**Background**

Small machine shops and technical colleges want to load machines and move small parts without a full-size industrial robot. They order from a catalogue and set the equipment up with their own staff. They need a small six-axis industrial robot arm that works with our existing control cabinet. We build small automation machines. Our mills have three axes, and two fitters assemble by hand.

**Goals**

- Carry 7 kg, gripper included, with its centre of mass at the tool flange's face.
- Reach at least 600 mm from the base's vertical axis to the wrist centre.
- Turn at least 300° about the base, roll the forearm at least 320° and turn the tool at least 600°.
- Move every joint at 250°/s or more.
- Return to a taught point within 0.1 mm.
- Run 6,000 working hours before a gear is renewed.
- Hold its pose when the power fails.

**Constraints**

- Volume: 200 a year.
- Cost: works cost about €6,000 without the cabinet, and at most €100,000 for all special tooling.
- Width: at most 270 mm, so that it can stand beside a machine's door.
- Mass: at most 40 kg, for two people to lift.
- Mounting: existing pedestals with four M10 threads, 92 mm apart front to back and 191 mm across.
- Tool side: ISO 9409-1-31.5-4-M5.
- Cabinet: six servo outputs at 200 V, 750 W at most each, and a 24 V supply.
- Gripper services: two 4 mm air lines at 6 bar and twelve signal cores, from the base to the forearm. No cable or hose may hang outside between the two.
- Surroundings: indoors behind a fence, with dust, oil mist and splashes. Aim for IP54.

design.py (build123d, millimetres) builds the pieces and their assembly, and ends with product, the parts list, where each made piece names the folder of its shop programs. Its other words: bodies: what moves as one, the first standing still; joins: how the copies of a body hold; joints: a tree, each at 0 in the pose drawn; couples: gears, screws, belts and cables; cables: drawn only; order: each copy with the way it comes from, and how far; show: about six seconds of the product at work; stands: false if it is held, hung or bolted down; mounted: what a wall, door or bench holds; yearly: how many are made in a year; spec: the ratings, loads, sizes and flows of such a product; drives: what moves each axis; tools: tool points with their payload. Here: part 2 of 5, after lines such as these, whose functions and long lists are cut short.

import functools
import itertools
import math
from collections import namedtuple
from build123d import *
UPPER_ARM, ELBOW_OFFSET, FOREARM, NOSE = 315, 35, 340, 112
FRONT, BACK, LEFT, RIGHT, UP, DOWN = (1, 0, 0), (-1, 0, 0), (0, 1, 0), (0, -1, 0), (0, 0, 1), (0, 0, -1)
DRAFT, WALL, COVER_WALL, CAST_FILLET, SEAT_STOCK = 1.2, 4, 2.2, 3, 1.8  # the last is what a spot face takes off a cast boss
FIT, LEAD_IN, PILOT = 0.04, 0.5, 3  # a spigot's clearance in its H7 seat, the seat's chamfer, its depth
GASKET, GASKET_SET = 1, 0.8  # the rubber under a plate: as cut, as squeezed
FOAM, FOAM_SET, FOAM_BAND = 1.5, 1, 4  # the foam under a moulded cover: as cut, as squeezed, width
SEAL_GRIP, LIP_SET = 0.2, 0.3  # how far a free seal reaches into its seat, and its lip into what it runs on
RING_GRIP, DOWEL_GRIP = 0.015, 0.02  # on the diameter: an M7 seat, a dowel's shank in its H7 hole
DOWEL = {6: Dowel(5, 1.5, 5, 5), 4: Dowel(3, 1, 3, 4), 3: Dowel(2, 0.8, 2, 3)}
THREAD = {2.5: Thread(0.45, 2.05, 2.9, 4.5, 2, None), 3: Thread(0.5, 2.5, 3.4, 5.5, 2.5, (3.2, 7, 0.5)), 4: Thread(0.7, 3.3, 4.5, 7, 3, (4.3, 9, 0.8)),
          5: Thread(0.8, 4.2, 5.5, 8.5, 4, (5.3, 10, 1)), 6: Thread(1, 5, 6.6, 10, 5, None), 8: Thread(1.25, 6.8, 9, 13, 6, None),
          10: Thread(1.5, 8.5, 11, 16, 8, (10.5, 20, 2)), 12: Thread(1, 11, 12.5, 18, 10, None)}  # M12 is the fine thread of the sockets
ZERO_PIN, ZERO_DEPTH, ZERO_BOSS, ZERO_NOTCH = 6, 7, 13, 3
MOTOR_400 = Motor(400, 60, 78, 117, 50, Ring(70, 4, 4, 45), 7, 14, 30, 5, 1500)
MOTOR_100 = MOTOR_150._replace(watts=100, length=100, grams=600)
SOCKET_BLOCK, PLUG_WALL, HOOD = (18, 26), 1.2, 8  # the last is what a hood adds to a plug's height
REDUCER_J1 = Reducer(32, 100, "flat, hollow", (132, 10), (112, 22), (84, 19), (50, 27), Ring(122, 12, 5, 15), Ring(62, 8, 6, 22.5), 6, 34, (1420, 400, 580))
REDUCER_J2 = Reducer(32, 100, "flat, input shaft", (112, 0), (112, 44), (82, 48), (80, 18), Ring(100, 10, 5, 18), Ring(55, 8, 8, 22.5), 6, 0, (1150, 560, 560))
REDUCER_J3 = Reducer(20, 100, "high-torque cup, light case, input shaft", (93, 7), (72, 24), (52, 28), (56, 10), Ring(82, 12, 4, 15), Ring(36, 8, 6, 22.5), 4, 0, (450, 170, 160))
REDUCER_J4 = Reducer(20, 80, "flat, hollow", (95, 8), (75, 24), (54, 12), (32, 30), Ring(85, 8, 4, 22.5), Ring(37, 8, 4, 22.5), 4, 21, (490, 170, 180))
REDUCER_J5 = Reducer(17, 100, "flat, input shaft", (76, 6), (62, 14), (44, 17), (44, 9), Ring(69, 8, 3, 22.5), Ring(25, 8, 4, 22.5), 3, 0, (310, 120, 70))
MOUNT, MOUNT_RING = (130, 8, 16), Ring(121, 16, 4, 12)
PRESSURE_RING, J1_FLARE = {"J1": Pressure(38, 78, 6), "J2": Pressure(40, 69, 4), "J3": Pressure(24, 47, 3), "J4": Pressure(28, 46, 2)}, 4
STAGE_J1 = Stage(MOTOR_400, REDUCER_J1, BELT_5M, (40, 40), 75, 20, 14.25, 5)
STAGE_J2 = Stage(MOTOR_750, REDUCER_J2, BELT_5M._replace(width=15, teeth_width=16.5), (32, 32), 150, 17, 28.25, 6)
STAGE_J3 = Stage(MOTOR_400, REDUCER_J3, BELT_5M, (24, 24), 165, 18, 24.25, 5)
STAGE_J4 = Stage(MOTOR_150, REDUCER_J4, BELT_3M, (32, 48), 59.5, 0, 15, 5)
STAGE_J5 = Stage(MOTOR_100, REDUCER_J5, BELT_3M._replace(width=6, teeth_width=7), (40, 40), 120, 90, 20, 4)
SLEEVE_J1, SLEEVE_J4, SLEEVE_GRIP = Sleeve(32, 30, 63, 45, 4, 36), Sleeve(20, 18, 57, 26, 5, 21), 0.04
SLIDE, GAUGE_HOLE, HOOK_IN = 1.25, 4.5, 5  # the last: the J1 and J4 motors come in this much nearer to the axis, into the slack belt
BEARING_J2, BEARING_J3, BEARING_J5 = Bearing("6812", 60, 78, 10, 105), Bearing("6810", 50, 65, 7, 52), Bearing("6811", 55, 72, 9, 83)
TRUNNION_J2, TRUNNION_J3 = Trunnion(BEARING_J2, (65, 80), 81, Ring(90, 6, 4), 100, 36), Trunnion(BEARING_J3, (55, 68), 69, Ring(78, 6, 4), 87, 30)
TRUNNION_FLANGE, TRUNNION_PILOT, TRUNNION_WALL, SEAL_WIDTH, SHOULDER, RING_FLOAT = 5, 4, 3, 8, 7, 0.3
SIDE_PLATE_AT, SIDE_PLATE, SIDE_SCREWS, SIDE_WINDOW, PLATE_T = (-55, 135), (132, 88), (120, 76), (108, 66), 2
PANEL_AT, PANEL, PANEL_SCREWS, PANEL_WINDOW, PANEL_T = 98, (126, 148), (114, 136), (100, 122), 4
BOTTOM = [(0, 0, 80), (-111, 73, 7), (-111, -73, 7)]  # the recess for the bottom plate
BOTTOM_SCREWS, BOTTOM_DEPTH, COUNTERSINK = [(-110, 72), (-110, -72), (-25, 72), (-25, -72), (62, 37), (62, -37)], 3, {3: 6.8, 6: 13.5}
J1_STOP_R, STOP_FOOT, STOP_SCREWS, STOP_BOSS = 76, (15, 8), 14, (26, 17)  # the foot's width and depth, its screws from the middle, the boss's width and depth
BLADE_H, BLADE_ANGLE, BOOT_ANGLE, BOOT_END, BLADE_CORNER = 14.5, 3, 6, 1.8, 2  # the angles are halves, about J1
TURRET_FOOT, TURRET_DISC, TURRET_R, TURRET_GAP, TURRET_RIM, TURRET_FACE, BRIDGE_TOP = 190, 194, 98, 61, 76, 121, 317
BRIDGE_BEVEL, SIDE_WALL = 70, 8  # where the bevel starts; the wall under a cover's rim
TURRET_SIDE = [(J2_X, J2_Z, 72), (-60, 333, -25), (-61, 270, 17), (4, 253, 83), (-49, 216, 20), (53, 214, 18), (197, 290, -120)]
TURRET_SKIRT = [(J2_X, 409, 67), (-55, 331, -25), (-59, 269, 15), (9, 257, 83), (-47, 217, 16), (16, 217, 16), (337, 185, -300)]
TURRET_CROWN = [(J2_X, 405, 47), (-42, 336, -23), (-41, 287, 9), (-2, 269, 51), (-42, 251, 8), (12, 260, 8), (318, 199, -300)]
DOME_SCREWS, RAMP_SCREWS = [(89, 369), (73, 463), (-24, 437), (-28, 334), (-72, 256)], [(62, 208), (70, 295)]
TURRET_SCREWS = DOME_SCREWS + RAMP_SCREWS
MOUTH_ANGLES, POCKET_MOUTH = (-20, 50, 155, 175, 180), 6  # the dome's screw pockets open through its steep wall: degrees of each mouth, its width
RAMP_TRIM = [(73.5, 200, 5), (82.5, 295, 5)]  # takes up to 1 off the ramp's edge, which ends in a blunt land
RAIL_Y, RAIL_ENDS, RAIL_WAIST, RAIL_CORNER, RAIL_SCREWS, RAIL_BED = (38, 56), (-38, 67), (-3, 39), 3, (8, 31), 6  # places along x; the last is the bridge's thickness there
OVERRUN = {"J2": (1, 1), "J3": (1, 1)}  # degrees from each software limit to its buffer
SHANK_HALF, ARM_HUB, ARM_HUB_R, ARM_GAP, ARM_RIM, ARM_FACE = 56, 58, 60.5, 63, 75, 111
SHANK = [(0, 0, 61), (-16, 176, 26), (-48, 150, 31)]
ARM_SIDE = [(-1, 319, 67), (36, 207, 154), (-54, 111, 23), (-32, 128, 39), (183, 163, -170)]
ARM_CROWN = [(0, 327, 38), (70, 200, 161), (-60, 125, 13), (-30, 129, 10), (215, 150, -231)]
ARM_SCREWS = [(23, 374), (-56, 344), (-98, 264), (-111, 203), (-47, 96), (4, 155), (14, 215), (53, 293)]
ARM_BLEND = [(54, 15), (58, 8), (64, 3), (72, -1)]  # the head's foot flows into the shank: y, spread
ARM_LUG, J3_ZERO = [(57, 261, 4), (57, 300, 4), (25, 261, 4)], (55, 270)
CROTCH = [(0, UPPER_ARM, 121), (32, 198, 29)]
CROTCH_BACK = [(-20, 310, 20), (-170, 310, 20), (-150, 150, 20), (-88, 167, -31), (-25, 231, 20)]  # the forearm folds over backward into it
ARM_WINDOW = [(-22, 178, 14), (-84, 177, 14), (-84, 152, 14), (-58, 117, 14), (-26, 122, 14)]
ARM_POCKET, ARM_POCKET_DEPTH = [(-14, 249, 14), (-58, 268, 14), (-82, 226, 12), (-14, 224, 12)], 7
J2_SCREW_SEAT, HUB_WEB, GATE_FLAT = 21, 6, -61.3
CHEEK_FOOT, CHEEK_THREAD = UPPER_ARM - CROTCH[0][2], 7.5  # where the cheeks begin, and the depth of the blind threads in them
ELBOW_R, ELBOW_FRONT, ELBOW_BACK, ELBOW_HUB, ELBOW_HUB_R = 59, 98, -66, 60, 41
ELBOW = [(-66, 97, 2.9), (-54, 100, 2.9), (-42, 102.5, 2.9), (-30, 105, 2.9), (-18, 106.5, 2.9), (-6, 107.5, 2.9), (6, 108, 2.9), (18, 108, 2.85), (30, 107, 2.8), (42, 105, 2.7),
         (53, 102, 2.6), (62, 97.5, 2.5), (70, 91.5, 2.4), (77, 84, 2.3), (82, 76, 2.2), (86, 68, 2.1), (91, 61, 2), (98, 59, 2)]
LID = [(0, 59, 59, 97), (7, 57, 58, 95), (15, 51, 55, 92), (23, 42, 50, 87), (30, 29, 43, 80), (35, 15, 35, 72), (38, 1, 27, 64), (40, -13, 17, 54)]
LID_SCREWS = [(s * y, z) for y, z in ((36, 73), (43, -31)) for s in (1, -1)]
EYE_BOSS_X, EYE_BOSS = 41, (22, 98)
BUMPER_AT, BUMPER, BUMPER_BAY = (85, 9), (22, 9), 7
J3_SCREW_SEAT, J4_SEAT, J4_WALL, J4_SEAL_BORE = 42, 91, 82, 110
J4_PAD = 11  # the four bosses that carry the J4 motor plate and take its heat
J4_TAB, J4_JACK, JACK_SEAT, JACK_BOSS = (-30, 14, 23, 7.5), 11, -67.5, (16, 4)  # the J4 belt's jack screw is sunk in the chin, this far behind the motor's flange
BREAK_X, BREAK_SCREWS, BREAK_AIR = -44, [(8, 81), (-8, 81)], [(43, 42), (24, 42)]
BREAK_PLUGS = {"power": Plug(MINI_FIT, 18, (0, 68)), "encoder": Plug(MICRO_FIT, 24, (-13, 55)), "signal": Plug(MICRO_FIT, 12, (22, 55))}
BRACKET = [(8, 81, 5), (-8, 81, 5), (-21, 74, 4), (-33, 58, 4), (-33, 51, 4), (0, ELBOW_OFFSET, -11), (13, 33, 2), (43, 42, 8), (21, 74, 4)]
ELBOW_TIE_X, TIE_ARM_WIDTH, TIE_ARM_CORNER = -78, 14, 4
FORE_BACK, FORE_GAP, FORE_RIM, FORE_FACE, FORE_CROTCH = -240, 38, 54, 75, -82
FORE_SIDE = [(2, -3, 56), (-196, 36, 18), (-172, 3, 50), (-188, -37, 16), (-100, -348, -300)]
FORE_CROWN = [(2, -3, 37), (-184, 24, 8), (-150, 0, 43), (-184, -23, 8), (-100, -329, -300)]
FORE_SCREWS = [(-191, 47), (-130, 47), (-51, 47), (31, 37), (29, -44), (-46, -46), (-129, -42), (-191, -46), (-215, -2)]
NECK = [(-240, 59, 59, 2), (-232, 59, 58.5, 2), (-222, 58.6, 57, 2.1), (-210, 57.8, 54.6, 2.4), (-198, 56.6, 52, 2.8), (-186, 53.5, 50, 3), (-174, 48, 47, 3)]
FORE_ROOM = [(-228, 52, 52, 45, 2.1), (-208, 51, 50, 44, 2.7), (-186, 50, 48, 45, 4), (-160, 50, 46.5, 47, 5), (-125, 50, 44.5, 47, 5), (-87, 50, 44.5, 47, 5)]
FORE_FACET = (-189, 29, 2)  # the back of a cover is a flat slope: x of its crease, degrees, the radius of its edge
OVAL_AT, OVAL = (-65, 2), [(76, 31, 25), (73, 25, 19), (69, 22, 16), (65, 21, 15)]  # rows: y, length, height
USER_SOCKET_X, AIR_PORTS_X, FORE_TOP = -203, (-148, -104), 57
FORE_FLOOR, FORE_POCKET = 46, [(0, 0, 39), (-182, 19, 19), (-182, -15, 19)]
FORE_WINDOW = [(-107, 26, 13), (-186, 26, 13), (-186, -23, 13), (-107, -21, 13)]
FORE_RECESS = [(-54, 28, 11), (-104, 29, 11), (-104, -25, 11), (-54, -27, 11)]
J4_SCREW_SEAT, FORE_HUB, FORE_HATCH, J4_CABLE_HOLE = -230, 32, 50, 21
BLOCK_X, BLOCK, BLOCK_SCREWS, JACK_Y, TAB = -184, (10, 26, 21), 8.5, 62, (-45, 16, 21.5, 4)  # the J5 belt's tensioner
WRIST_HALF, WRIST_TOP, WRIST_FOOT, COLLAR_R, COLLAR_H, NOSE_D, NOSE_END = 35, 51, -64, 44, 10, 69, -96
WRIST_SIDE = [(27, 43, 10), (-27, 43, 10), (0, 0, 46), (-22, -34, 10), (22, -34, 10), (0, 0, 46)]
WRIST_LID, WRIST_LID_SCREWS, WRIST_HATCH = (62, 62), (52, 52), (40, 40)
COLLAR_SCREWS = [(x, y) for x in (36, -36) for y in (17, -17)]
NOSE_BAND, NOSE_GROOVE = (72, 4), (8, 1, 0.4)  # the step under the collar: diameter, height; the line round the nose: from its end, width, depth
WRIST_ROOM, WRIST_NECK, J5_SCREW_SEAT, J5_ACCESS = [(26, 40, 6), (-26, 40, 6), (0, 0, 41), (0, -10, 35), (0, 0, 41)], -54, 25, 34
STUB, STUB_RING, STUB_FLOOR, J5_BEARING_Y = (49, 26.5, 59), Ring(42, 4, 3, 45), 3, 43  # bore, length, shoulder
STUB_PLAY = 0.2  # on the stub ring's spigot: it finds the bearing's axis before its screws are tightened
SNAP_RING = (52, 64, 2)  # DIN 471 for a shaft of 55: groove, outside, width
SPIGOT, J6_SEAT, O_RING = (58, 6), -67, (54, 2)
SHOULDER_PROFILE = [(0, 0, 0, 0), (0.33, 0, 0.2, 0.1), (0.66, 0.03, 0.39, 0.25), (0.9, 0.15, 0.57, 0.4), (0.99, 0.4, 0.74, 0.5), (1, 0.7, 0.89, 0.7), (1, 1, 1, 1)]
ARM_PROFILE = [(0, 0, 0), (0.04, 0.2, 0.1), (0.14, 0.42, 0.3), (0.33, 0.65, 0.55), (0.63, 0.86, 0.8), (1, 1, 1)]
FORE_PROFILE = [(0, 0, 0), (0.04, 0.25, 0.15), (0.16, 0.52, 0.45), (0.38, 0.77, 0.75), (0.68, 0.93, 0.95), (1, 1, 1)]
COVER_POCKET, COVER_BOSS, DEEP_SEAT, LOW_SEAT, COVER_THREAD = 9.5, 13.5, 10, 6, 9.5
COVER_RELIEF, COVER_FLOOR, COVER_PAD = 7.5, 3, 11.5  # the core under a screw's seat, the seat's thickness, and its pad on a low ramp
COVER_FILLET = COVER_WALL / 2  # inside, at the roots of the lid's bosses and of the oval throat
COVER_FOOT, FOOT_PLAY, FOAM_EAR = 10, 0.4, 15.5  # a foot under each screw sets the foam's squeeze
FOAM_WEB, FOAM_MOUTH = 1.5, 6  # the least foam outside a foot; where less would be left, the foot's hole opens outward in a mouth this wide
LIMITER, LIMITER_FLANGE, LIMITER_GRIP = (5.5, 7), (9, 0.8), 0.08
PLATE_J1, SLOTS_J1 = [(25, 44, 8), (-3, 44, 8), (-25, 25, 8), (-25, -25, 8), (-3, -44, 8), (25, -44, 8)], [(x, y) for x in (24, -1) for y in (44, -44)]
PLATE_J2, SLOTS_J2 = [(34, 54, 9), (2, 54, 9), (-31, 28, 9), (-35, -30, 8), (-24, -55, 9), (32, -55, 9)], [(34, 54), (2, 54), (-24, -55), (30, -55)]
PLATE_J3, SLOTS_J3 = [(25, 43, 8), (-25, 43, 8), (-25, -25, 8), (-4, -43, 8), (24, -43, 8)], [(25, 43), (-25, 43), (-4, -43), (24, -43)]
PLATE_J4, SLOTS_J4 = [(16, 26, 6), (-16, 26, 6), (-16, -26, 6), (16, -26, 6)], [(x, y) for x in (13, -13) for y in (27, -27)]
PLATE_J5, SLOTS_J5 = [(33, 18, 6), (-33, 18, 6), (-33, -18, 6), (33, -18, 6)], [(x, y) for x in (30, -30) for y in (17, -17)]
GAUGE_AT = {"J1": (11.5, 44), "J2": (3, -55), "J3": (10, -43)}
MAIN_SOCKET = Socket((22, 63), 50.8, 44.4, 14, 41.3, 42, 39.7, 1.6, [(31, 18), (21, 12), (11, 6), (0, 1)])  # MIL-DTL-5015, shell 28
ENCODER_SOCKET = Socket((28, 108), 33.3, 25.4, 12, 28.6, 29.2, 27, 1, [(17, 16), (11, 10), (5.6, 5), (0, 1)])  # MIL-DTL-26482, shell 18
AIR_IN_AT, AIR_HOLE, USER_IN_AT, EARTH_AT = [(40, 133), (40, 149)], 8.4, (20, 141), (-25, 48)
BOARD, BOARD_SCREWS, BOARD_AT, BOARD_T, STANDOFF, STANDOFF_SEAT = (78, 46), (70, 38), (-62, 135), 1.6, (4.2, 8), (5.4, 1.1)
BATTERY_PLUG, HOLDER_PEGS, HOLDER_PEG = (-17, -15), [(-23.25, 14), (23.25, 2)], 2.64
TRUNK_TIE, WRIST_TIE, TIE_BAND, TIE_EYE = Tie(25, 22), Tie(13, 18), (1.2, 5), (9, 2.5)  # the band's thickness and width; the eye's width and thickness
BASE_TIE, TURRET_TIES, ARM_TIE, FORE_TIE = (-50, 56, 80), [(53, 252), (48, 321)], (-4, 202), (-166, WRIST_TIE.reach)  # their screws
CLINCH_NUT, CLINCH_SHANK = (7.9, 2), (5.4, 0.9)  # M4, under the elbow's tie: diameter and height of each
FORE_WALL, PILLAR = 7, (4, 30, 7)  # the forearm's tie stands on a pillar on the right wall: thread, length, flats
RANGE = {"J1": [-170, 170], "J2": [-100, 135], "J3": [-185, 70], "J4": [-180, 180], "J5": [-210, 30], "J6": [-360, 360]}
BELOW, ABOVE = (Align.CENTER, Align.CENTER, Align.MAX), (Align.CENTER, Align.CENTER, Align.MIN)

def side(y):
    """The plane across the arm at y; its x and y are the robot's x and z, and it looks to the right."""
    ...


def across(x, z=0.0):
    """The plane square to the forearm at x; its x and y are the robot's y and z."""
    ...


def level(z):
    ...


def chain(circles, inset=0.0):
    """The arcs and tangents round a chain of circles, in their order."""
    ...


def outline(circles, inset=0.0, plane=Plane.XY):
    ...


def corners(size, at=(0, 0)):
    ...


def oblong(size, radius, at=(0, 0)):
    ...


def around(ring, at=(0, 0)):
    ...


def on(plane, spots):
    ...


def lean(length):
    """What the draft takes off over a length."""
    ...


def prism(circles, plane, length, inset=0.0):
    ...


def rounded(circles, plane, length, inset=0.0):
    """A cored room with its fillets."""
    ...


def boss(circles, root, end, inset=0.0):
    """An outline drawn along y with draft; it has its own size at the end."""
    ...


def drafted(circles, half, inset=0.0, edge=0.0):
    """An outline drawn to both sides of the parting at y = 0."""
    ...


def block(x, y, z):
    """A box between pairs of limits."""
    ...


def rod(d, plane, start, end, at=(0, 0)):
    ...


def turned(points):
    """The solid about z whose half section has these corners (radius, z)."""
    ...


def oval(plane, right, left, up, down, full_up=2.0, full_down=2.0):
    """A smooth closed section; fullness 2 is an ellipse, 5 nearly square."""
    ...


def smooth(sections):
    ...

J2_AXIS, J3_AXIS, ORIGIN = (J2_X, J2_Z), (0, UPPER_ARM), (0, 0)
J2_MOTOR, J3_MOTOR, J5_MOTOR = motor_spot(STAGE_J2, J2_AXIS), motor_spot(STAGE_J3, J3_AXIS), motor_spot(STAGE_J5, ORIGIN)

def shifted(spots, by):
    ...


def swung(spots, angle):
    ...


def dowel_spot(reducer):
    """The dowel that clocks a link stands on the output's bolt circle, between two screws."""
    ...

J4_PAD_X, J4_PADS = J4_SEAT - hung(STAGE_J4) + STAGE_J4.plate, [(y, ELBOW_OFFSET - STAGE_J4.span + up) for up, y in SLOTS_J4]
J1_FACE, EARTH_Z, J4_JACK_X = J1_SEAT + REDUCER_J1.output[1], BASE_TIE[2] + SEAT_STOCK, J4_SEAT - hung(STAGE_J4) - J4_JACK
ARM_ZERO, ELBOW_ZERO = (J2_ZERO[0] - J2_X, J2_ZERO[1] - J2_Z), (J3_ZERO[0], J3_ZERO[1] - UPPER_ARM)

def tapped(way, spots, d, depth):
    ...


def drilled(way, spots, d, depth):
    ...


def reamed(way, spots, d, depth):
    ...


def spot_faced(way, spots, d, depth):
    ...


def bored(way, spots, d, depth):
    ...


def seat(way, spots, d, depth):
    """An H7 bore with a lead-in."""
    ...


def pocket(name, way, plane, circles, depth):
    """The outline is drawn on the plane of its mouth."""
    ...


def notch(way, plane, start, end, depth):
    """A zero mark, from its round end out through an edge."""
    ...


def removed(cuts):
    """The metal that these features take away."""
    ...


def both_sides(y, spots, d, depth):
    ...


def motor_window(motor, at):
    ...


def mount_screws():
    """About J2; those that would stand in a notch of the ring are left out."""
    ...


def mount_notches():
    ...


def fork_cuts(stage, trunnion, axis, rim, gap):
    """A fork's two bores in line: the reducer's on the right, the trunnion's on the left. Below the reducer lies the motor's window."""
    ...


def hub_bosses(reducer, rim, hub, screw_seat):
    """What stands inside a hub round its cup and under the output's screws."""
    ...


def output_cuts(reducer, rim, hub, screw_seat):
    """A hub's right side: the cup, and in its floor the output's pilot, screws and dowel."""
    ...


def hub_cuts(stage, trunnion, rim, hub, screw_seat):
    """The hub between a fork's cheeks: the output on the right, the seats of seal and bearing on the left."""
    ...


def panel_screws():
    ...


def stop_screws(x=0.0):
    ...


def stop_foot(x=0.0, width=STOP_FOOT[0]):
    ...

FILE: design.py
# ================================================================ Upper arm
def arm_gap(spread=0.0):
    """The room between the cheeks, in which the elbow swings."""
    half = ARM_GAP + 20 * bool(spread)
    big, small = (prism([circle], side(half), 2 * half, -spread) for circle in CROTCH)
    return big.fuse(small, prism(CROTCH_BACK, side(half), 2 * half, -spread))


def arm_blends(rows, wall=0.0):
    """The head's foot on both sides; with a wall, its hollow."""
    heel, toe = ARM_SIDE[2:4]
    blend = smooth([outline([(toe[0] + spread * 0.25, toe[1] + spread * 0.5, toe[2] + spread * 0.55), (-30, 175, 25), (heel[0] + 4, heel[1] + 3, heel[2] - 3)], wall, side(wall / 2 - y))
                    for y, spread in rows])
    return [blend, blend.mirror(Plane.XZ)]


@functools.cache
def arm_skin():
    with BuildPart() as part:
        add(drafted(ARM_SIDE, ARM_RIM))
        add(drafted(SHANK, SHANK_HALF, edge=4))
        add(arm_blends(ARM_BLEND))
        add([boss([(0, 0, ARM_HUB_R)], s * (SHANK_HALF - 5), s * ARM_HUB) for s in (1, -1)])
        add(boss(ARM_LUG, ARM_GAP - 4, ARM_RIM))
        for s in (1, -1):
            add(boss(ARM_POCKET, s * (ARM_RIM + 1), s * (ARM_RIM - ARM_POCKET_DEPTH)), mode=Mode.SUBTRACT)
    return part.part


@functools.cache
def arm_fork():
    """The gap, with the two bays in which the elbow's bumper lands."""
    bays = []
    for limit, overrun, way in zip(RANGE["J3"], OVERRUN["J3"], (-1, 1)):
        end, mouth = (shifted(swung([BUMPER_AT], -limit - way * past), J3_AXIS)[0] for past in (overrun, -45))
        bays.append(prism([(*end, BUMPER[0] / 2), (*mouth, BUMPER[0] + 16)], side(1 - ARM_GAP), BUMPER_BAY + 1) - rod(2 * Vector(BUMPER_AT).length - BUMPER[0] - 3, Plane.XZ, 0, ARM_RIM, J3_AXIS))
    return arm_gap().fuse(*bays)


@functools.cache
def arm_room():
    """The hollow of the upper arm with its windows"""
    with BuildPart() as part:
        add(drafted(ARM_SIDE, ARM_RIM - SIDE_WALL, WALL, CAST_FILLET))
        add(drafted(SHANK, SHANK_HALF - WALL, WALL, CAST_FILLET))
        add(arm_blends([*ARM_BLEND[:3], (ARM_RIM - SIDE_WALL, 0)], WALL + 1))
        add(arm_gap(WALL), mode=Mode.SUBTRACT)
        add(hub_bosses(REDUCER_J2, TURRET_RIM, ARM_HUB, J2_SCREW_SEAT), mode=Mode.SUBTRACT)
        add([rod(BEARING_J2.outside + 11, Plane.XZ, -ARM_HUB, TRUNNION_J2.reach + WALL - TURRET_RIM),
             rod(ZERO_BOSS, side(SHANK_HALF), 0, ZERO_DEPTH + 5, ARM_ZERO)], mode=Mode.SUBTRACT)
        add(prism(motor_window(MOTOR_400, J3_MOTOR), side(-ARM_RIM - 1), -SIDE_WALL - 3, SEAT_STOCK))
        add(prism(ARM_WINDOW, side(ARM_RIM + 1), SIDE_WALL + 3))
    return part.part


def arm_threads(way, spots):
    """M4 in one rim: blind in the cheek, through the side wall below it."""
    depths = {CHEEK_THREAD: [spot for spot in spots if spot[1] > CHEEK_FOOT], COVER_THREAD: [spot for spot in spots if spot[1] <= CHEEK_FOOT]}
    return [tapped(way, on(side(way[1] * ARM_RIM), group), 4, depth) for depth, group in depths.items()]


def arm_cuts():
    return [*hub_cuts(STAGE_J2, TRUNNION_J2, TURRET_RIM, ARM_HUB, J2_SCREW_SEAT),
            *fork_cuts(STAGE_J3, TRUNNION_J3, J3_AXIS, ARM_RIM, ARM_GAP),
            *arm_threads(RIGHT, ARM_SCREWS + shifted(SLOTS_J3, J3_MOTOR)),
            *arm_threads(LEFT, [*ARM_SCREWS, ARM_TIE]),
            reamed(LEFT, on(side(ARM_RIM), [J3_ZERO]), ZERO_PIN, ARM_RIM - ARM_GAP + 1),
            reamed(LEFT, on(side(SHANK_HALF), [ARM_ZERO]), ZERO_PIN, ZERO_DEPTH)]


def make_upper_arm():
    with BuildPart() as part:
        add(arm_skin())
        add(arm_fork(), mode=Mode.SUBTRACT)
        add(arm_room(), mode=Mode.SUBTRACT)
        add(removed(arm_cuts()), mode=Mode.SUBTRACT)
        split(bisect_by=level(GATE_FLAT))  # where the casting's gate is milled off
    return part.part


# ================================================================ Elbow
def elbow_barrel(inset=0.0):
    r = ELBOW_R - inset
    return smooth([oval(across(x - bool(inset) * (x == ELBOW_BACK), ELBOW_OFFSET), r, r, r, deep - inset * (1 + max(x - 40, 0) / 80), 2, full)
                   for x, deep, full in ELBOW if x <= J4_WALL or not inset])


@functools.cache
def elbow_skin():
    with BuildPart() as part:
        add(elbow_barrel())
        add([boss([(0, 0, ELBOW_HUB_R)], s * 30, s * ELBOW_HUB) for s in (1, -1)])
        add(rod(EYE_BOSS[0], Plane.XY, ELBOW_OFFSET, EYE_BOSS[1], (EYE_BOSS_X, 0)))
        add([boss([(*BUMPER_AT, BUMPER[0] / 2 - 1)], -35, -ELBOW_HUB), boss([(*ELBOW_ZERO, ZERO_BOSS / 2)], 30, ELBOW_HUB)])
    return part.part


@functools.cache
def elbow_room():
    """The hollow of the elbow, open at the back"""
    with BuildPart() as part:
        add(elbow_barrel(WALL))
        add(hub_bosses(REDUCER_J3, ARM_RIM, ELBOW_HUB, J3_SCREW_SEAT), mode=Mode.SUBTRACT)
        add([rod(TRUNNION_J3.seal[1] + 2 * WALL, Plane.XZ, -ELBOW_HUB, TRUNNION_J3.reach + WALL - ARM_RIM),
             rod(18, Plane.XY, EYE_BOSS[1] - 21, EYE_BOSS[1], (EYE_BOSS_X, 0)), *[rod(14, across(ELBOW_BACK), -2, 13, spot) for spot in LID_SCREWS]], mode=Mode.SUBTRACT)
        add([rod(16, side(-ELBOW_HUB), -24, 0, BUMPER_AT), *[rod(J4_PAD, across(0), J4_PAD_X - SEAT_STOCK, J4_SEAT, spot) for spot in J4_PADS]], mode=Mode.SUBTRACT)
        add(rod(JACK_BOSS[0], level(JACK_SEAT), -JACK_BOSS[0], JACK_BOSS[1], (J4_JACK_X, 0)), mode=Mode.SUBTRACT)
        (left, z), (right, _) = BREAK_SCREWS
        add(prism([(right, z, 5), (left, z, 5), (left, z + 12, 5), (right, z + 12, 5)], across(BREAK_X), 8), mode=Mode.SUBTRACT)
    return part.part


def elbow_cuts():
    reducer, j4 = REDUCER_J4, (0, ELBOW_OFFSET)
    return [*hub_cuts(STAGE_J3, TRUNNION_J3, ARM_RIM, ELBOW_HUB, J3_SCREW_SEAT),
            bored(FRONT, on(across(ELBOW_FRONT), [j4]), J4_SEAL_BORE, ELBOW_FRONT - J4_SEAT),
            spot_faced(DOWN, [Vector(J4_JACK_X, 0, JACK_SEAT - 6)], THREAD[4].washer[1] + 1, 6),
            drilled(DOWN, [Vector(J4_JACK_X, 0, JACK_SEAT)], THREAD[4].clear, JACK_BOSS[1] + 0.5),
            seat(FRONT, on(across(J4_SEAT), [j4]), reducer.body[0], J4_SEAT - J4_WALL + 0.5),
            tapped(FRONT, on(across(J4_SEAT), around(reducer.case_ring, j4)), reducer.case_ring.thread, 10.5),
            tapped(BACK, on(across(ELBOW_BACK), LID_SCREWS), 4, COVER_THREAD),
            tapped(UP, on(level(EYE_BOSS[1]), [(EYE_BOSS_X, 0)]), 8, 13.5),
            tapped(RIGHT, on(side(-ELBOW_HUB), [BUMPER_AT]), 8, 18),
            reamed(LEFT, on(side(ELBOW_HUB), [ELBOW_ZERO]), ZERO_PIN, ZERO_DEPTH),
            notch(FRONT, across(ELBOW_FRONT, ELBOW_OFFSET), (0, ELBOW_R + 0.2), (0, ELBOW_R + 3), 5),
            tapped(BACK, on(across(BREAK_X), BREAK_SCREWS), 4, COVER_THREAD),
            spot_faced(BACK, on(across(J4_PAD_X - SEAT_STOCK), J4_PADS), J4_PAD + 2, SEAT_STOCK)]


def elbow_deep_cuts():
    """The threads for the J4 motor plate"""
    return [tapped(BACK, on(across(J4_PAD_X), J4_PADS), 4, 12)]


def make_elbow():
    with BuildPart() as part:
        add(elbow_skin())
        add(elbow_room(), mode=Mode.SUBTRACT)
        add(removed(elbow_cuts() + elbow_deep_cuts()), mode=Mode.SUBTRACT)
    return part.part


# ================================================================ Forearm
def fore_gap():
    """The room between the cheeks, in which the wrist swings."""
    return prism(oblong((170, 2 * FORE_GAP), 5, (FORE_CROTCH + 85, 0)), level(-75), 150)


def top_fittings():
    return [(USER_SOCKET_X, 0), *[(x, 0) for x in AIR_PORTS_X]]


@functools.cache
def fore_skin():
    with BuildPart() as part:
        add(drafted(FORE_SIDE, FORE_RIM))
        add(smooth([oval(across(x), wide, wide, high, high, full, full) for x, high, wide, full in NECK]))
        add(rod(24, Plane.XY, 45, FORE_TOP + 2, (USER_SOCKET_X, 0)))
        add([rod(15, Plane.XY, 45, FORE_TOP, (x, 0)) for x in AIR_PORTS_X])
    return part.part

@functools.cache
def fore_room():
    """The hollow of the forearm with its windows"""
    with BuildPart() as part:
        add(smooth([oval(across(x), wide, wide, up, down, full, full) for x, up, down, wide, full in FORE_ROOM]))
        add(turned([(FORE_HUB, 0), (FORE_ROOM[0][3] - 1, 0), (FORE_ROOM[0][3] - 1, 8), (FORE_HUB - 3, 8)]).moved(across(FORE_BACK + 6).location))
        add(block((-205, -80), (-FORE_RIM, FORE_WALL - FORE_FLOOR), (-50, 52)), mode=Mode.SUBTRACT)
        add(prism(motor_window(MOTOR_100, J5_MOTOR), side(-FORE_RIM - 1), -20, SEAT_STOCK))
        add(prism(FORE_WINDOW, side(FORE_RIM + 1), 18))
        add(prism(FORE_RECESS, side(FORE_RIM + 1), FORE_RIM + 1 - J5_BEARING_Y))
    return part.part


def block_screws():
    return [(BLOCK_X, s * BLOCK_SCREWS) for s in (1, -1)]


def fore_cuts():
    ring, reducer = REDUCER_J4.output_ring, REDUCER_J5
    rim = [(x, z, r + 1) for x, z, r in FORE_SIDE]
    return [*[pocket("the cover's rim", way, side(way[1] * (FORE_RIM + 6)), rim, 6) for way in (RIGHT, LEFT)],
            pocket("the drive's floor", RIGHT, side(-FORE_RIM - 1), FORE_POCKET, FORE_RIM + 1 - FORE_FLOOR),
            pocket("the motor's window", RIGHT, side(-FORE_FLOOR), motor_window(MOTOR_100, J5_MOTOR), FORE_WALL + 1),
            seat(RIGHT, on(side(-FORE_FLOOR), [ORIGIN]), reducer.body[0], FORE_FLOOR - FORE_GAP + 0.5),
            tapped(RIGHT, on(side(-FORE_FLOOR), around(reducer.case_ring)), reducer.case_ring.thread, 10),
            tapped(RIGHT, on(side(-FORE_FLOOR), [*shifted(SLOTS_J5, J5_MOTOR), FORE_TIE]), 4, 9.5),
            tapped(RIGHT, on(side(-FORE_FLOOR), block_screws()), 3, 9),
            seat(LEFT, on(side(FORE_RIM), [ORIGIN]), BEARING_J5.outside - RING_GRIP, FORE_RIM - J5_BEARING_Y + 0.5),  # the ring stays off the floor; the reducer places the wrist
            bored(LEFT, on(side(J5_BEARING_Y), [ORIGIN]), BEARING_J5.outside - 6, J5_BEARING_Y - FORE_GAP + 0.5),
            *both_sides(FORE_RIM, FORE_SCREWS[:-1], 4, COVER_THREAD),
            *both_sides(FORE_RIM, FORE_SCREWS[-1:], 4, COVER_THREAD + 3),
            seat(BACK, on(across(FORE_BACK), [ORIGIN]), REDUCER_J4.output[0], PILOT),
            seat(BACK, on(across(FORE_BACK + PILOT), [ORIGIN]), SLEEVE_J4.collar, SLEEVE_J4.thick),
            reamed(BACK, on(across(FORE_BACK + PILOT), swung([dowel_spot(REDUCER_J4)], 90)), DOWEL[REDUCER_J4.dowel].shank, 8),
            notch(BACK, across(FORE_BACK), (0, ELBOW_R + 0.2), (0, ELBOW_R + 3), 5),
            notch(UP, level(WRIST_TOP + 3), (0, FORE_GAP + 5), (0, FORE_GAP - 3), 3),
            drilled(BACK, on(across(FORE_BACK + PILOT), around(ring)), THREAD[ring.thread].clear, 9.5),
            drilled(BACK, on(across(FORE_BACK + PILOT), [ORIGIN]), J4_CABLE_HOLE, 9.5),
            spot_faced(FRONT, on(across(FORE_CROTCH), [ORIGIN]), FORE_HATCH, FORE_CROTCH - J4_SCREW_SEAT),
            tapped(UP, on(level(FORE_TOP + 2), top_fittings()[:1]), 12, 13),
            tapped(UP, on(level(FORE_TOP), top_fittings()[1:]), 8, 10)]


def make_forearm():
    with BuildPart() as part:
        add(fore_skin())
        add(fore_gap(), mode=Mode.SUBTRACT)
        add(fore_room(), mode=Mode.SUBTRACT)
        add(removed(fore_cuts()), mode=Mode.SUBTRACT)
    return part.part


# ================================================================ Wrist body
@functools.cache
def wrist_skin():
    with BuildPart() as part:
        add(drafted(WRIST_SIDE, WRIST_HALF))
        add(rod(2 * COLLAR_R, Plane.XY, WRIST_FOOT, -5))
        add(block((-60, 60), (-WRIST_HALF, WRIST_HALF), (WRIST_FOOT, WRIST_TOP)), mode=Mode.INTERSECT)
    return part.part


@functools.cache
def wrist_room():
    """The hollow round the J6 motor"""
    with BuildPart() as part:
        add(rounded(WRIST_ROOM, side(WRIST_HALF - 5), 2 * WRIST_HALF - 10))
        add(rod(2 * COLLAR_R - 12, Plane.XY, WRIST_NECK, 0) & block((-60, 60), (5 - WRIST_HALF, WRIST_HALF - 5), (WRIST_FOOT, 0)))
        add([*hub_bosses(REDUCER_J5, FORE_FLOOR, WRIST_HALF, J5_SCREW_SEAT), rod(BEARING_J5.bore + 3, Plane.XZ, -WRIST_HALF, -J5_SCREW_SEAT)], mode=Mode.SUBTRACT)
        add([block((x - 5 - 9 * (x < 0), x + 5 + 9 * (x > 0)), (y - 5, y + 5), (WRIST_TOP - 10, WRIST_TOP)) for x, y in corners(WRIST_LID_SCREWS)], mode=Mode.SUBTRACT)
        add(prism(oblong(WRIST_HATCH, 8), level(WRIST_TOP - 8), 9))
    return part.part


def wrist_cuts():
    return [*output_cuts(REDUCER_J5, FORE_FLOOR, WRIST_HALF, J5_SCREW_SEAT),
            notch(UP, level(WRIST_TOP), (0, WRIST_HALF - 1.5), (0, WRIST_HALF + 3), 2),
            seat(LEFT, on(side(WRIST_HALF), [ORIGIN]), BEARING_J5.bore, PILOT),
            bored(LEFT, on(side(WRIST_HALF - PILOT), [ORIGIN]), J5_ACCESS, WRIST_HALF - PILOT - J5_SCREW_SEAT + 0.5),
            spot_faced(LEFT, on(side(SEAT_STOCK - J5_SCREW_SEAT), [ORIGIN]), J5_ACCESS - 1, SEAT_STOCK),
            tapped(LEFT, on(side(WRIST_HALF - PILOT), around(STUB_RING)), STUB_RING.thread, 8.5),
            seat(DOWN, on(level(WRIST_FOOT), [ORIGIN]), SPIGOT[0], WRIST_NECK - WRIST_FOOT + 1),
            tapped(DOWN, on(level(WRIST_FOOT), COLLAR_SCREWS), 4, 7.5),
            tapped(UP, on(level(WRIST_TOP), corners(WRIST_LID_SCREWS)), 3, 7)]


def make_wrist_body():
    with BuildPart() as part:
        add(wrist_skin())
        add(wrist_room(), mode=Mode.SUBTRACT)
        add(removed(wrist_cuts()), mode=Mode.SUBTRACT)
    return part.part


# ================================================================ Covers and gaskets
def dome(chains, profile, rim, face, wall=0.0, facet=None):
    """A right-hand cover as one solid; with a wall, the room inside it. A facet flattens its back into a slope."""
    sections, start = [], rim + FOAM_SET
    steps = [(n, k / count, edge.length / count) for n, edge in enumerate(chain(chains[-2])) for count in [2 + int(edge.length / 18)] for k in range(count)]
    if facet:  # the skin begins and ends at the back, where the slope leaves least of it
        back = min(range(len(steps)), key=lambda k: (chain(chains[0])[steps[k][0]] @ steps[k][1]).X)
        steps = steps[back:] + steps[:back]
    along = list(itertools.accumulate([length for _, _, length in steps], initial=0))
    for *shares, high, flat in profile:
        rings = [[edges[n] @ t for n, t, _ in steps] for edges in (chain(circles, wall * (1 - 0.15 * flat)) for circles in chains)]
        points = [sum(((b - a) * share for a, b, share in zip(rib, rib[1:], shares)), rib[0]) for rib in zip(*rings)]
        y = start + (face - start) * high - wall * flat - (1 if wall and not high else 0)
        sections.append(side(-y) * Face(Wire([Edge.make_spline(points, periodic=True, parameters=along)])))
    if not facet:
        return smooth(sections)
    crease, angle, radius = facet
    slope = Plane((crease, -face, 0), z_dir=Vector(RIGHT).rotate(Axis.Z, -angle)).offset(-wall)
    flattened = smooth(sections).split(slope, Keep.BOTTOM)
    return flattened.fillet(COVER_FILLET if wall else radius, flattened.faces().filter_by(slope)[0].edges())


def tapered(d, plane, start, end, at):
    """A round boss or pin with draft; it has its size at the start and widens along the plane's normal."""
    low, high = (d / 2 + math.copysign(lean(place - start), place - start) for place in sorted((start, end)))
    return Solid.make_cone(low, high, abs(end - start), Plane(plane.from_local_coords((*at, min(start, end))), plane.x_dir, plane.z_dir))


# A moulded cover is its outer form less its room; face is the casting's face under it.
Shell = namedtuple("Shell", "outer room face")


def blended(room, bosses, face):
    """A cover's room less these bosses, with a fillet at the root of each."""
    rest, skins = room.cut(*bosses).solid(), [room.shell(), Compound([solid.shell() for solid in bosses])]
    roots = [edge for edge in rest.edges() if not face.contains(edge @ 0.5, 0.01) and all(skin.distance_to(edge @ 0.5) < 0.01 for skin in skins)]
    return rest.fillet(COVER_FILLET, roots)


def screwed_shell(outside, inside, face, seats, filleted=False):
    """seats: the height of each screw's head, by its spot. Its limiter lies in a sunk pocket, on a boss that is cored from below and ends in a foot."""
    seats = {spot: height - LIMITER_FLANGE[1] for spot, height in seats.items()}
    outer = outside.fuse(*[tapered(COVER_FOOT, face, 0, FOAM_SET + 0.5, spot) for spot in seats]).cut(*[tapered(COVER_POCKET, face, height, 60, spot) for spot, height in seats.items()])
    bosses = [tapered(COVER_BOSS, face, -2, 60, spot) for spot in seats]
    room = blended(inside, bosses, face) if filleted else inside.cut(*bosses)
    pins = [pin for (x, y), height in seats.items()
            for pin in (rod(LIMITER[1] - LIMITER_GRIP, face, 0, height, (x, y)), tapered(COVER_RELIEF, face.reverse(), COVER_FLOOR - height, 1, (x, -y)))]
    return Shell(outer, room.fuse(*pins), face)


def moulded(shell):
    with BuildPart() as part:
        add(shell.outer)
        add(shell.room, mode=Mode.SUBTRACT)
    return part.part


@functools.cache
def shoulder_shell():
    shape = ([TURRET_SIDE, TURRET_SKIRT, TURRET_CROWN], SHOULDER_PROFILE, TURRET_RIM, TURRET_FACE)
    pads = [boss([(*spot, COVER_PAD / 2)], -TURRET_RIM - FOAM_SET, -TURRET_RIM - LOW_SEAT) for spot in RAMP_SCREWS]
    slots = [[(*spot, POCKET_MOUTH / 2) for spot in shifted(swung([ORIGIN, (COVER_POCKET, 0)], angle), screw)] for screw, angle in zip(DOME_SCREWS, MOUTH_ANGLES)]
    mouths = [boss(slot, -TURRET_FACE - 1, LIMITER_FLANGE[1] - DEEP_SEAT - TURRET_RIM) for slot in slots]
    outside = dome(*shape).fuse(*pads).cut(*mouths, boss(RAMP_TRIM, -TURRET_RIM - LOW_SEAT, -TURRET_RIM))
    return screwed_shell(outside, dome(*shape, COVER_WALL), side(-TURRET_RIM), dict.fromkeys(DOME_SCREWS, DEEP_SEAT) | dict.fromkeys(RAMP_SCREWS, LOW_SEAT))


@functools.cache
def arm_shell():
    shape = ([ARM_SIDE, ARM_CROWN], ARM_PROFILE, ARM_RIM, ARM_FACE)
    return screwed_shell(dome(*shape), dome(*shape, COVER_WALL), side(-ARM_RIM), dict.fromkeys(ARM_SCREWS, DEEP_SEAT))


def oval_chain(length, height):
    return [(OVAL_AT[0] + s * (length - height) / 2, OVAL_AT[1], height / 2) for s in (1, -1)]


@functools.cache
def fore_shell():
    shape = ([FORE_SIDE, FORE_CROWN], FORE_PROFILE, FORE_RIM, FORE_FACE)
    floor, *throat = OVAL[-1]
    dent = smooth([outline(oval_chain(length, height), 0, side(-y)) for y, length, height in OVAL[:-1]]).fuse(boss(oval_chain(*throat), 1 - FORE_FACE, -floor))
    backing = boss(oval_chain(*OVAL[1][1:]), -FORE_FACE, -floor, -1.5)
    outside, inside = (dome(*shape, wall, FORE_FACET) for wall in (0, COVER_WALL))
    pad = boss([(*FORE_SCREWS[-1], COVER_PAD / 2)], -FORE_RIM - FOAM_SET, -FORE_RIM - LOW_SEAT)
    face = side(-FORE_RIM)
    return screwed_shell(outside.fuse(pad) - dent, blended(inside, [backing], face), face, dict.fromkeys(FORE_SCREWS, LOW_SEAT))


@functools.cache
def make_right_shoulder_cover():
    return moulded(shoulder_shell())


@functools.cache
def make_right_arm_cover():
    return moulded(arm_shell())


@functools.cache
def make_right_forearm_cover():
    return moulded(fore_shell())


def left_of(cover):
    with BuildPart() as part:
        add(cover)
        mirror(about=Plane.XZ, mode=Mode.REPLACE)
    return part.part


def make_left_shoulder_cover():
    return left_of(make_right_shoulder_cover())


def make_left_arm_cover():
    return left_of(make_right_arm_cover())


def make_left_forearm_cover():
    return left_of(make_right_forearm_cover())


def lid_dome(wall=0.0):
    sections = []
    for k, (back, top, half, deep) in enumerate(LID):
        flat = k / (len(LID) - 1)
        inset, middle = wall * max(math.sqrt(1 - flat * flat), 0.6), -min(back * back / 50, 32)
        x = ELBOW_BACK - FOAM_SET - back + wall * flat + (1 if wall and not k else 0)
        sections.append(oval(across(x, ELBOW_OFFSET + middle), half - inset, half - inset, top - middle - inset, deep + middle - inset, 2, ELBOW[0][2]))
    return smooth(sections)


def lid_shell():
    return screwed_shell(lid_dome(), lid_dome(COVER_WALL), Plane((ELBOW_BACK, 0, 0), x_dir=RIGHT, z_dir=BACK), dict.fromkeys(LID_SCREWS, LOW_SEAT), filleted=True)


def make_elbow_lid():
    return moulded(lid_shell())


def gasket(outer, inner, screws, thread=4):
    """A flat gasket with an ear at each screw"""
    with BuildPart() as part:
        with BuildSketch():
            add(inner)
            with Locations(*screws):
                Circle(thread + 2, mode=Mode.SUBTRACT)
        hole = extrude(amount=GASKET, mode=Mode.PRIVATE)
        extrude(outer, GASKET, dir=UP)
        add(hole, mode=Mode.SUBTRACT)
        with Locations(*screws):
            Hole(THREAD[thread].clear / 2)
    return part.part


def foam_gasket(outer, inner, screws):
    """It passes on the inside of each of a cover's feet, so that no screw hole leads past it, and on round the foot, under the corners between boss and wall"""
    foot = (COVER_FOOT + FOOT_PLAY) / 2
    with BuildPart() as part:
        with BuildSketch():
            add(inner)
            with Locations(*screws):
                Circle(FOAM_EAR / 2, mode=Mode.SUBTRACT)
                Circle(foot)
            for spot in map(Vector, screws):
                edge, _ = outer.outer_wire().closest_points(spot)
                if (edge - spot).length < foot + FOAM_WEB:
                    SlotCenterPoint(edge, spot, FOAM_MOUTH)
        hole = extrude(amount=FOAM, dir=UP, mode=Mode.PRIVATE)
        extrude(outer, FOAM, dir=UP)
        add(hole, mode=Mode.SUBTRACT)
    return part.part


def rim_gasket(circles, screws):
    return foam_gasket(outline(circles, 0.3), outline(circles, 0.3 + FOAM_BAND), screws)


def make_shoulder_gasket():
    return rim_gasket(TURRET_SIDE, TURRET_SCREWS)


def make_arm_gasket():
    return rim_gasket(ARM_SIDE, ARM_SCREWS)


def make_forearm_gasket():
    return rim_gasket(FORE_SIDE, FORE_SCREWS)


def make_lid_gasket():
    _, deep, full = ELBOW[0]
    rims = [oval(Plane((0, ELBOW_OFFSET, 0)), ELBOW_R - inset, ELBOW_R - inset, ELBOW_R - inset, deep - inset, 2, full) for inset in (0.3, WALL)]
    return foam_gasket(*rims, LID_SCREWS)


def make_side_gasket():
    return gasket(outline(oblong(SIDE_PLATE, 5), 0.3), outline(oblong(SIDE_WINDOW, 9)), corners(SIDE_SCREWS))


def make_panel_gasket():
    return gasket(outline(oblong(PANEL, 6), 0.3), outline(oblong(PANEL_WINDOW, 8)), shifted(panel_screws(), (0, -PANEL_AT)))


def make_bottom_gasket():
    return gasket(outline(BOTTOM, 0.5), outline(BOTTOM, 5), BOTTOM_SCREWS, 3)


def make_wrist_gasket():
    return gasket(outline(oblong(WRIST_LID, 5), 0.3), outline(oblong(WRIST_HATCH, 8), -2), corners(WRIST_LID_SCREWS), 3)


# ================================================================ Laser-cut plates
def plate(circles, thick, holes, slots=(), slot_way=0.0):
    """holes: (spots, diameter) pairs; slots: (spots, width)."""
    with BuildPart() as part:
        with BuildSketch():
            add(outline(circles))
            for spots, d in holes:
                with Locations(*spots):
                    Circle(d / 2, mode=Mode.SUBTRACT)
            if slots:
                with Locations(*slots[0]):
                    SlotCenterToCenter(2 * SLIDE, slots[1], rotation=slot_way, mode=Mode.SUBTRACT)
        extrude(amount=thick)
    return part.part


def make_side_plate():
    return plate(oblong(SIDE_PLATE, 5), PLATE_T, [(corners(SIDE_SCREWS), THREAD[4].clear)])


def standoff_cuts():
    """Blind seats for the board's standoffs"""
    return [spot_faced(UP, on(level(PLATE_T), corners(BOARD_SCREWS, (BOARD_AT[0] - SIDE_PLATE_AT[0], 0))), *STANDOFF_SEAT)]


def make_battery_plate():
    with BuildPart() as part:
        add(make_side_plate())
        add(removed(standoff_cuts()), mode=Mode.SUBTRACT)
    return part.part


def socket_screws(socket):
    return corners((socket.screws,) * 2, socket.at)


def panel_threads():
    """(spots, thread) of the connector plate, about its middle."""
    return [(shifted(socket_screws(MAIN_SOCKET) + socket_screws(ENCODER_SOCKET), (0, -PANEL_AT)), 3)]


def make_connector_plate():
    down = (0, -PANEL_AT)
    holes = [([*panel_screws(), EARTH_AT], THREAD[4].clear), *[([s.at], s.hole) for s in (MAIN_SOCKET, ENCODER_SOCKET)], (AIR_IN_AT, AIR_HOLE), ([USER_IN_AT], THREAD[12].clear)]
    return plate(oblong(PANEL, 6), PANEL_T, [(shifted(spots, down), d) for spots, d in holes] + panel_threads())


def make_bottom_plate():
    with BuildPart() as part:
        add(plate([(x, y, r - 0.5) for x, y, r in BOTTOM], PLATE_T, []))
        with Locations(Plane.XY.reverse()), Locations(*[(x, -y) for x, y in BOTTOM_SCREWS]):
            CounterSinkHole(THREAD[3].clear / 2, COUNTERSINK[3] / 2, counter_sink_angle=90)
    return part.part


def make_wrist_lid():
    return plate(oblong(WRIST_LID, 5), PLATE_T, [(corners(WRIST_LID_SCREWS), THREAD[3].clear)])


def motor_threads(stage):
    """(spots, thread) of a motor plate."""
    return [(around(stage.motor.ring), stage.motor.ring.thread)]


def motor_plate(stage, circles, slots, thread, slot_way, gauge=None):
    holes = [([ORIGIN], stage.motor.pilot + 0.3), *motor_threads(stage)] + ([([gauge], GAUGE_HOLE)] if gauge else [])
    return plate(circles, stage.plate, holes, (slots, THREAD[thread].clear), slot_way)


def make_j1_motor_plate():
    return motor_plate(STAGE_J1, PLATE_J1, SLOTS_J1, 5, 0, GAUGE_AT["J1"])


def make_j2_motor_plate():
    return motor_plate(STAGE_J2, PLATE_J2, SLOTS_J2, 5, 90 - STAGE_J2.lean, GAUGE_AT["J2"])


def make_j3_motor_plate():
    return motor_plate(STAGE_J3, PLATE_J3, SLOTS_J3, 4, 90 - STAGE_J3.lean, GAUGE_AT["J3"])


def bent_tab(t, root, tab, hole, hand, bore=4):
    """It takes a screw. It leaves the -x edge of a plate of thickness t, and is bent up (hand 1) or down (-1)."""
    inner, width, height, radius = tab
    near, far = (t, 0)[::hand]
    with BuildPart(mode=Mode.PRIVATE) as part:
        with BuildSketch(Plane.XZ) as section:
            Polygon(*[(root, far), (root, near), (inner, near), (inner, hand * height), (inner - t, hand * height), (inner - t, far)][::hand], align=None)
            fillet([v for v in section.vertices() if (v.X, v.Y) == (inner, near)], radius)
            fillet([v for v in section.vertices() if (v.X, v.Y) == (inner - t, far)], radius + t)
        extrude(amount=width / 2, both=True)
        add(rod(bore, across(inner), -t - 1, 1, (0, hand * hole)), mode=Mode.SUBTRACT)
    return part.part


def make_j4_motor_plate():
    with BuildPart() as part:
        add([motor_plate(STAGE_J4, PLATE_J4, SLOTS_J4, 4, 0), bent_tab(STAGE_J4.plate, PLATE_J4[1][0] - 3, J4_TAB, J4_JACK, -1)])
    return part.part


def make_j5_motor_plate():
    with BuildPart() as part:
        add([motor_plate(STAGE_J5, PLATE_J5, SLOTS_J5, 4, 0), bent_tab(STAGE_J5.plate, PLATE_J5[1][0] - 3, TAB, JACK_Y - FORE_FLOOR, 1)])
    return part.part


def make_j2_mount_ring():
    (outside, thick, notch), ring = MOUNT, REDUCER_J2.case_ring
    return plate([(0, 0, outside / 2)], thick, [([ORIGIN], REDUCER_J2.cap[0] + 1), (mount_notches(), notch),
                                                (around(ring), THREAD[ring.thread].clear), (mount_screws(), THREAD[MOUNT_RING.thread].clear)])


def pressure_ring(stage, sizes):
    ring = stage.reducer.output_ring
    return plate([(0, 0, sizes.outside / 2)], sizes.thick, [([ORIGIN], sizes.bore), (around(ring), THREAD[ring.thread].clear)])


def make_j2_pressure_ring():
    return pressure_ring(STAGE_J2, PRESSURE_RING["J2"])


def make_j3_pressure_ring():
    return pressure_ring(STAGE_J3, PRESSURE_RING["J3"])


def make_j4_pressure_ring():
    return pressure_ring(STAGE_J4, PRESSURE_RING["J4"])


def nose_size(plug):
    return plug.poles / 2 * plug.family.pitch + plug.family.rim, plug.family.width


def housing_size(plug, grip=0.0):
    return [size + 2 * PLUG_WALL - grip for size in nose_size(plug)]


BRACKET_X = BREAK_X - PLATE_T
TIE_ARM_TOP, TIE_ARM_HOLE = ELBOW_OFFSET - WRIST_TIE.bore / 2 - TIE_BAND[0], BRACKET_X - ELBOW_TIE_X
TIE_ARM = (TIE_ARM_TOP, TIE_ARM_WIDTH, TIE_ARM_HOLE + TIE_ARM_WIDTH / 2, PLATE_T)


def bracket_plate():
    with BuildPart() as part:
        add(plate(BRACKET, PLATE_T, [(BREAK_SCREWS, THREAD[4].clear), (BREAK_AIR, AIR_HOLE)]))
        add([prism(oblong(housing_size(plug, FIT), 0.5, plug.at), Plane.XY, PLATE_T) for plug in BREAK_PLUGS.values()], mode=Mode.SUBTRACT)
    return part.part


def make_elbow_bracket():
    with BuildPart() as part:
        add(bracket_plate())
        add(Pos(WRIST_TIE.reach, 0) * Rot(0, 0, 90) * bent_tab(PLATE_T, ELBOW_OFFSET, TIE_ARM, TIE_ARM_HOLE, -1, CLINCH_SHANK[0]))
        fillet(part.edges().filter_by(Axis.Y).group_by(Axis.Z)[0], TIE_ARM_CORNER)
    return part.part


# ================================================================ Milled pieces
def wedge(half_angle, end=0.0, corner=BLADE_CORNER):
    """The outline of a J1 stop about its middle; the flanks point to the axis, which lies toward -x."""
    half, x = math.radians(half_angle), STOP_FOOT[0] / 2 + end - corner
    return [(way * x, hand * ((J1_STOP_R + way * x) * math.tan(half) - corner / math.cos(half)), corner) for way, hand in ((1, 1), (-1, 1), (-1, -1), (1, -1))]


def stop_block_cuts():
    top = on(level(0), stop_screws())
    return [spot_faced(UP, top, THREAD[5].head + 1, 5), drilled(UP, top, THREAD[5].clear, STOP_FOOT[1] + 1)]

def make_j1_stop_block():  # z = 0 is the top of its foot
    with BuildPart() as part:
        extrude(outline(stop_foot()), STOP_FOOT[1], dir=DOWN)
        extrude(outline(wedge(BLADE_ANGLE)), BLADE_H, dir=UP)
        add(removed(stop_block_cuts()), mode=Mode.SUBTRACT)
    return part.part


def boot_outline():
    return wedge(BOOT_ANGLE, BOOT_END, BLADE_CORNER + 1)


def boot_hole():
    return [(x, y, r - SEAL_GRIP / 2) for x, y, r in wedge(BLADE_ANGLE)]


def make_j1_stop_boot():
    with BuildPart() as part:
        extrude(outline(boot_outline()), BLADE_H, dir=UP)
        extrude(outline(boot_hole()), BLADE_H, dir=UP, mode=Mode.SUBTRACT)
    return part.part


def ramp(end, x):
    """A corner of a rail, x along the bridge: it touches the shank's flank at the rear (0) or front (1) end of J2."""
    angle = RANGE["J2"][end] + OVERRUN["J2"][end] * (2 * end - 1)
    flank = chain(SHANK, -lean(SHANK_HALF - RAIL_Y[0]))[(5, 1)[end]]
    (x0, z0), (x1, z1) = shifted(swung([flank @ 0, flank @ 1], -angle), J2_AXIS)
    slope = (z1 - z0) / (x1 - x0)
    return x, z0 + slope * (x - x0) - RAIL_CORNER * math.hypot(1, slope) - BRIDGE_TOP, RAIL_CORNER


def rail_outline():
    """Its x is the turret's, and its y the height over the bridge."""
    (back, front), (rear, fore), r, waist = RAIL_ENDS, RAIL_WAIST, RAIL_CORNER, DEEP_SEAT - LIMITER_FLANGE[1]
    return [(back - r + 0.5, 0.5, 0.5), (front + r - 0.5, 0.5, 0.5), ramp(1, front), ramp(1, fore + r + 0.2), (fore - r, waist + r, -r),
            (rear + r, waist + r, -r), ramp(0, rear - r - 0.2), ramp(0, back)]


def rail_cuts():
    return [drilled(LEFT, [Vector(x, DEEP_SEAT - LIMITER_FLANGE[1], (RAIL_Y[1] - RAIL_Y[0]) / 2) for x in RAIL_SCREWS], LIMITER[1] - 2 * SEAL_GRIP, DEEP_SEAT)]


def make_j2_stop_rail():
    with BuildPart() as part:
        extrude(outline(rail_outline()), RAIL_Y[1] - RAIL_Y[0], dir=UP)
        add(removed(rail_cuts()), mode=Mode.SUBTRACT)
    return part.part


def block_cuts():
    return [drilled(UP, on(level(BLOCK[2]), [(0, s * BLOCK_SCREWS) for s in (1, -1)]), THREAD[3].clear, BLOCK[2] + 1),
            spot_faced(UP, on(level(BLOCK[2]), [(0, s * BLOCK_SCREWS) for s in (1, -1)]), 6.5, BLOCK[2] - 10),
            drilled(FRONT, on(across(BLOCK[0] / 2), [(0, JACK_Y - FORE_FLOOR)]), THREAD[4].clear, BLOCK[0] + 1)]


def make_tension_block():
    with BuildPart() as part:
        Box(*BLOCK, align=ABOVE)
        add(removed(block_cuts()), mode=Mode.SUBTRACT)
    return part.part


def make_battery_board():
    return plate(oblong(BOARD, 2), BOARD_T, [(corners(BOARD_SCREWS), 3.2), (HOLDER_PEGS, HOLDER_PEG)])


# ================================================================ Turned pieces; a section is a list of corners (radius, z)
def flanged(section, ring):
    with BuildPart() as part:
        add(turned(section))
        with Locations(*around(ring)):
            Hole(THREAD[ring.thread].clear / 2)
    return part.part


def trunnion_section(trunnion):
    """z = 0 lies on the cheek; the journal points to +z. The inner ring floats on it, short of the shoulder: the reducer alone places the hub along the axis."""
    bearing, end, c = trunnion.bearing, trunnion.reach, LEAD_IN
    flange, pilot, land, journal = trunnion.flange / 2, (trunnion.pilot - FIT) / 2, trunnion.seal[0] / 2, (bearing.bore - FIT / 2) / 2
    bore, back, shoulder = bearing.bore / 2 - TRUNNION_WALL, -TRUNNION_FLANGE, end - bearing.width - RING_FLOAT
    return [(flange - c, back), (flange, back + c), (flange, 0), (pilot, 0), (pilot, TRUNNION_PILOT - c), (pilot - c, TRUNNION_PILOT),
            (land, TRUNNION_PILOT), (land, shoulder - 2 * c), (land - c, shoulder), (journal, shoulder), (journal, end - 3 * c), (journal - c, end),
            (bore + 1, end), (bore, end - 1), (bore, back + 2), (bore + 2, back)]


def jacking_holes(trunnion):
    """Two of its screws, driven into these threads, push a trunnion out."""
    return around(trunnion.ring._replace(count=2, start=30))


def trunnion_body(trunnion):
    with BuildPart() as part:
        add(flanged(trunnion_section(trunnion), trunnion.ring))
        with Locations(*jacking_holes(trunnion)):
            Hole(trunnion.ring.thread / 2)
    return part.part


def make_j2_trunnion():
    return trunnion_body(TRUNNION_J2)


def make_j3_trunnion():
    return trunnion_body(TRUNNION_J3)


def sleeve_section(sleeve):
    """z = 0 lies on the reducer's output; the tube points to +z, through the hollow input."""
    r, bore, collar, back, c = sleeve.outside / 2, sleeve.bore / 2, (sleeve.collar + SLEEVE_GRIP) / 2, -sleeve.thick, 0.3
    return [(collar - LEAD_IN, back), (collar, back + LEAD_IN), (collar, 0), (r, 0), (r, sleeve.length - c), (r - c, sleeve.length),
            (bore + c, sleeve.length), (bore, sleeve.length - 3 * c), (bore, 0), (sleeve.mouth / 2, back)]


def sleeve_body(sleeve):
    with BuildPart() as part:
        with BuildSketch(Plane.XZ):
            Polygon(*sleeve_section(sleeve), align=None)
        revolve(axis=Axis.Z)
    return part.part


def make_j1_sleeve():
    return sleeve_body(SLEEVE_J1)


def make_j4_sleeve():
    return sleeve_body(SLEEVE_J4)


def j1_ring_section():
    """z = 0 lies on the turret. The mouth is flared in three cones, whose edges are polished round."""
    (bore, outside, thick), c = PRESSURE_RING["J1"], LEAD_IN
    flare = [(bore / 2 + J1_FLARE - x, thick - J1_FLARE + z) for turn in (90, 60, 30, 0) for x, z in swung([(J1_FLARE, 0)], turn)]
    return [(outside / 2, 0), (outside / 2, thick - c), (outside / 2 - c, thick), *flare, (bore / 2, 0)]


def make_j1_pressure_ring():
    ring = REDUCER_J1.output_ring
    with BuildPart() as part:
        add(turned(j1_ring_section()))
        with Locations(level(PRESSURE_RING["J1"].thick)), Locations(*around(ring)):
            CounterSinkHole(THREAD[ring.thread].clear / 2, COUNTERSINK[ring.thread] / 2, counter_sink_angle=90)
    return part.part


STUB_SHOULDER = J5_BEARING_Y - WRIST_HALF + PILOT - RING_FLOAT
STUB_GROOVE = STUB_SHOULDER + BEARING_J5.width + 2 * RING_FLOAT


def stub_section():
    """z = 0 lies in the wrist's recess. The inner ring floats on the journal, between shoulder and circlip."""
    (bore, end, shoulder), c, groove = STUB, LEAD_IN, SNAP_RING[0] / 2
    spigot, journal, width = (BEARING_J5.bore - STUB_PLAY) / 2, (BEARING_J5.bore - FIT / 2) / 2, SNAP_RING[2] + 0.15
    return [(spigot - c, 0), (spigot, c), (spigot, PILOT + 1), (shoulder / 2, PILOT + 1), (shoulder / 2, STUB_SHOULDER), (journal, STUB_SHOULDER), (journal, STUB_GROOVE), (groove, STUB_GROOVE),
            (groove, STUB_GROOVE + width), (journal, STUB_GROOVE + width), (journal, end - c), (journal - c, end),
            (bore / 2 + c, end), (bore / 2, end - c), (bore / 2, STUB_FLOOR), (J5_ACCESS / 2, STUB_FLOOR), (J5_ACCESS / 2, 0)]


def make_stub_ring():
    return flanged(stub_section(), STUB_RING)


J6_MOTOR_Z, COLLAR_END, BAND_END = WRIST_FOOT + SPIGOT[1], WRIST_FOOT - COLLAR_H, WRIST_FOOT - COLLAR_H - NOSE_BAND[1]
O_RING_Z, O_RING_GROOVE = WRIST_FOOT + 2.8, (54.8, 2.7)  # middle; floor diameter and width
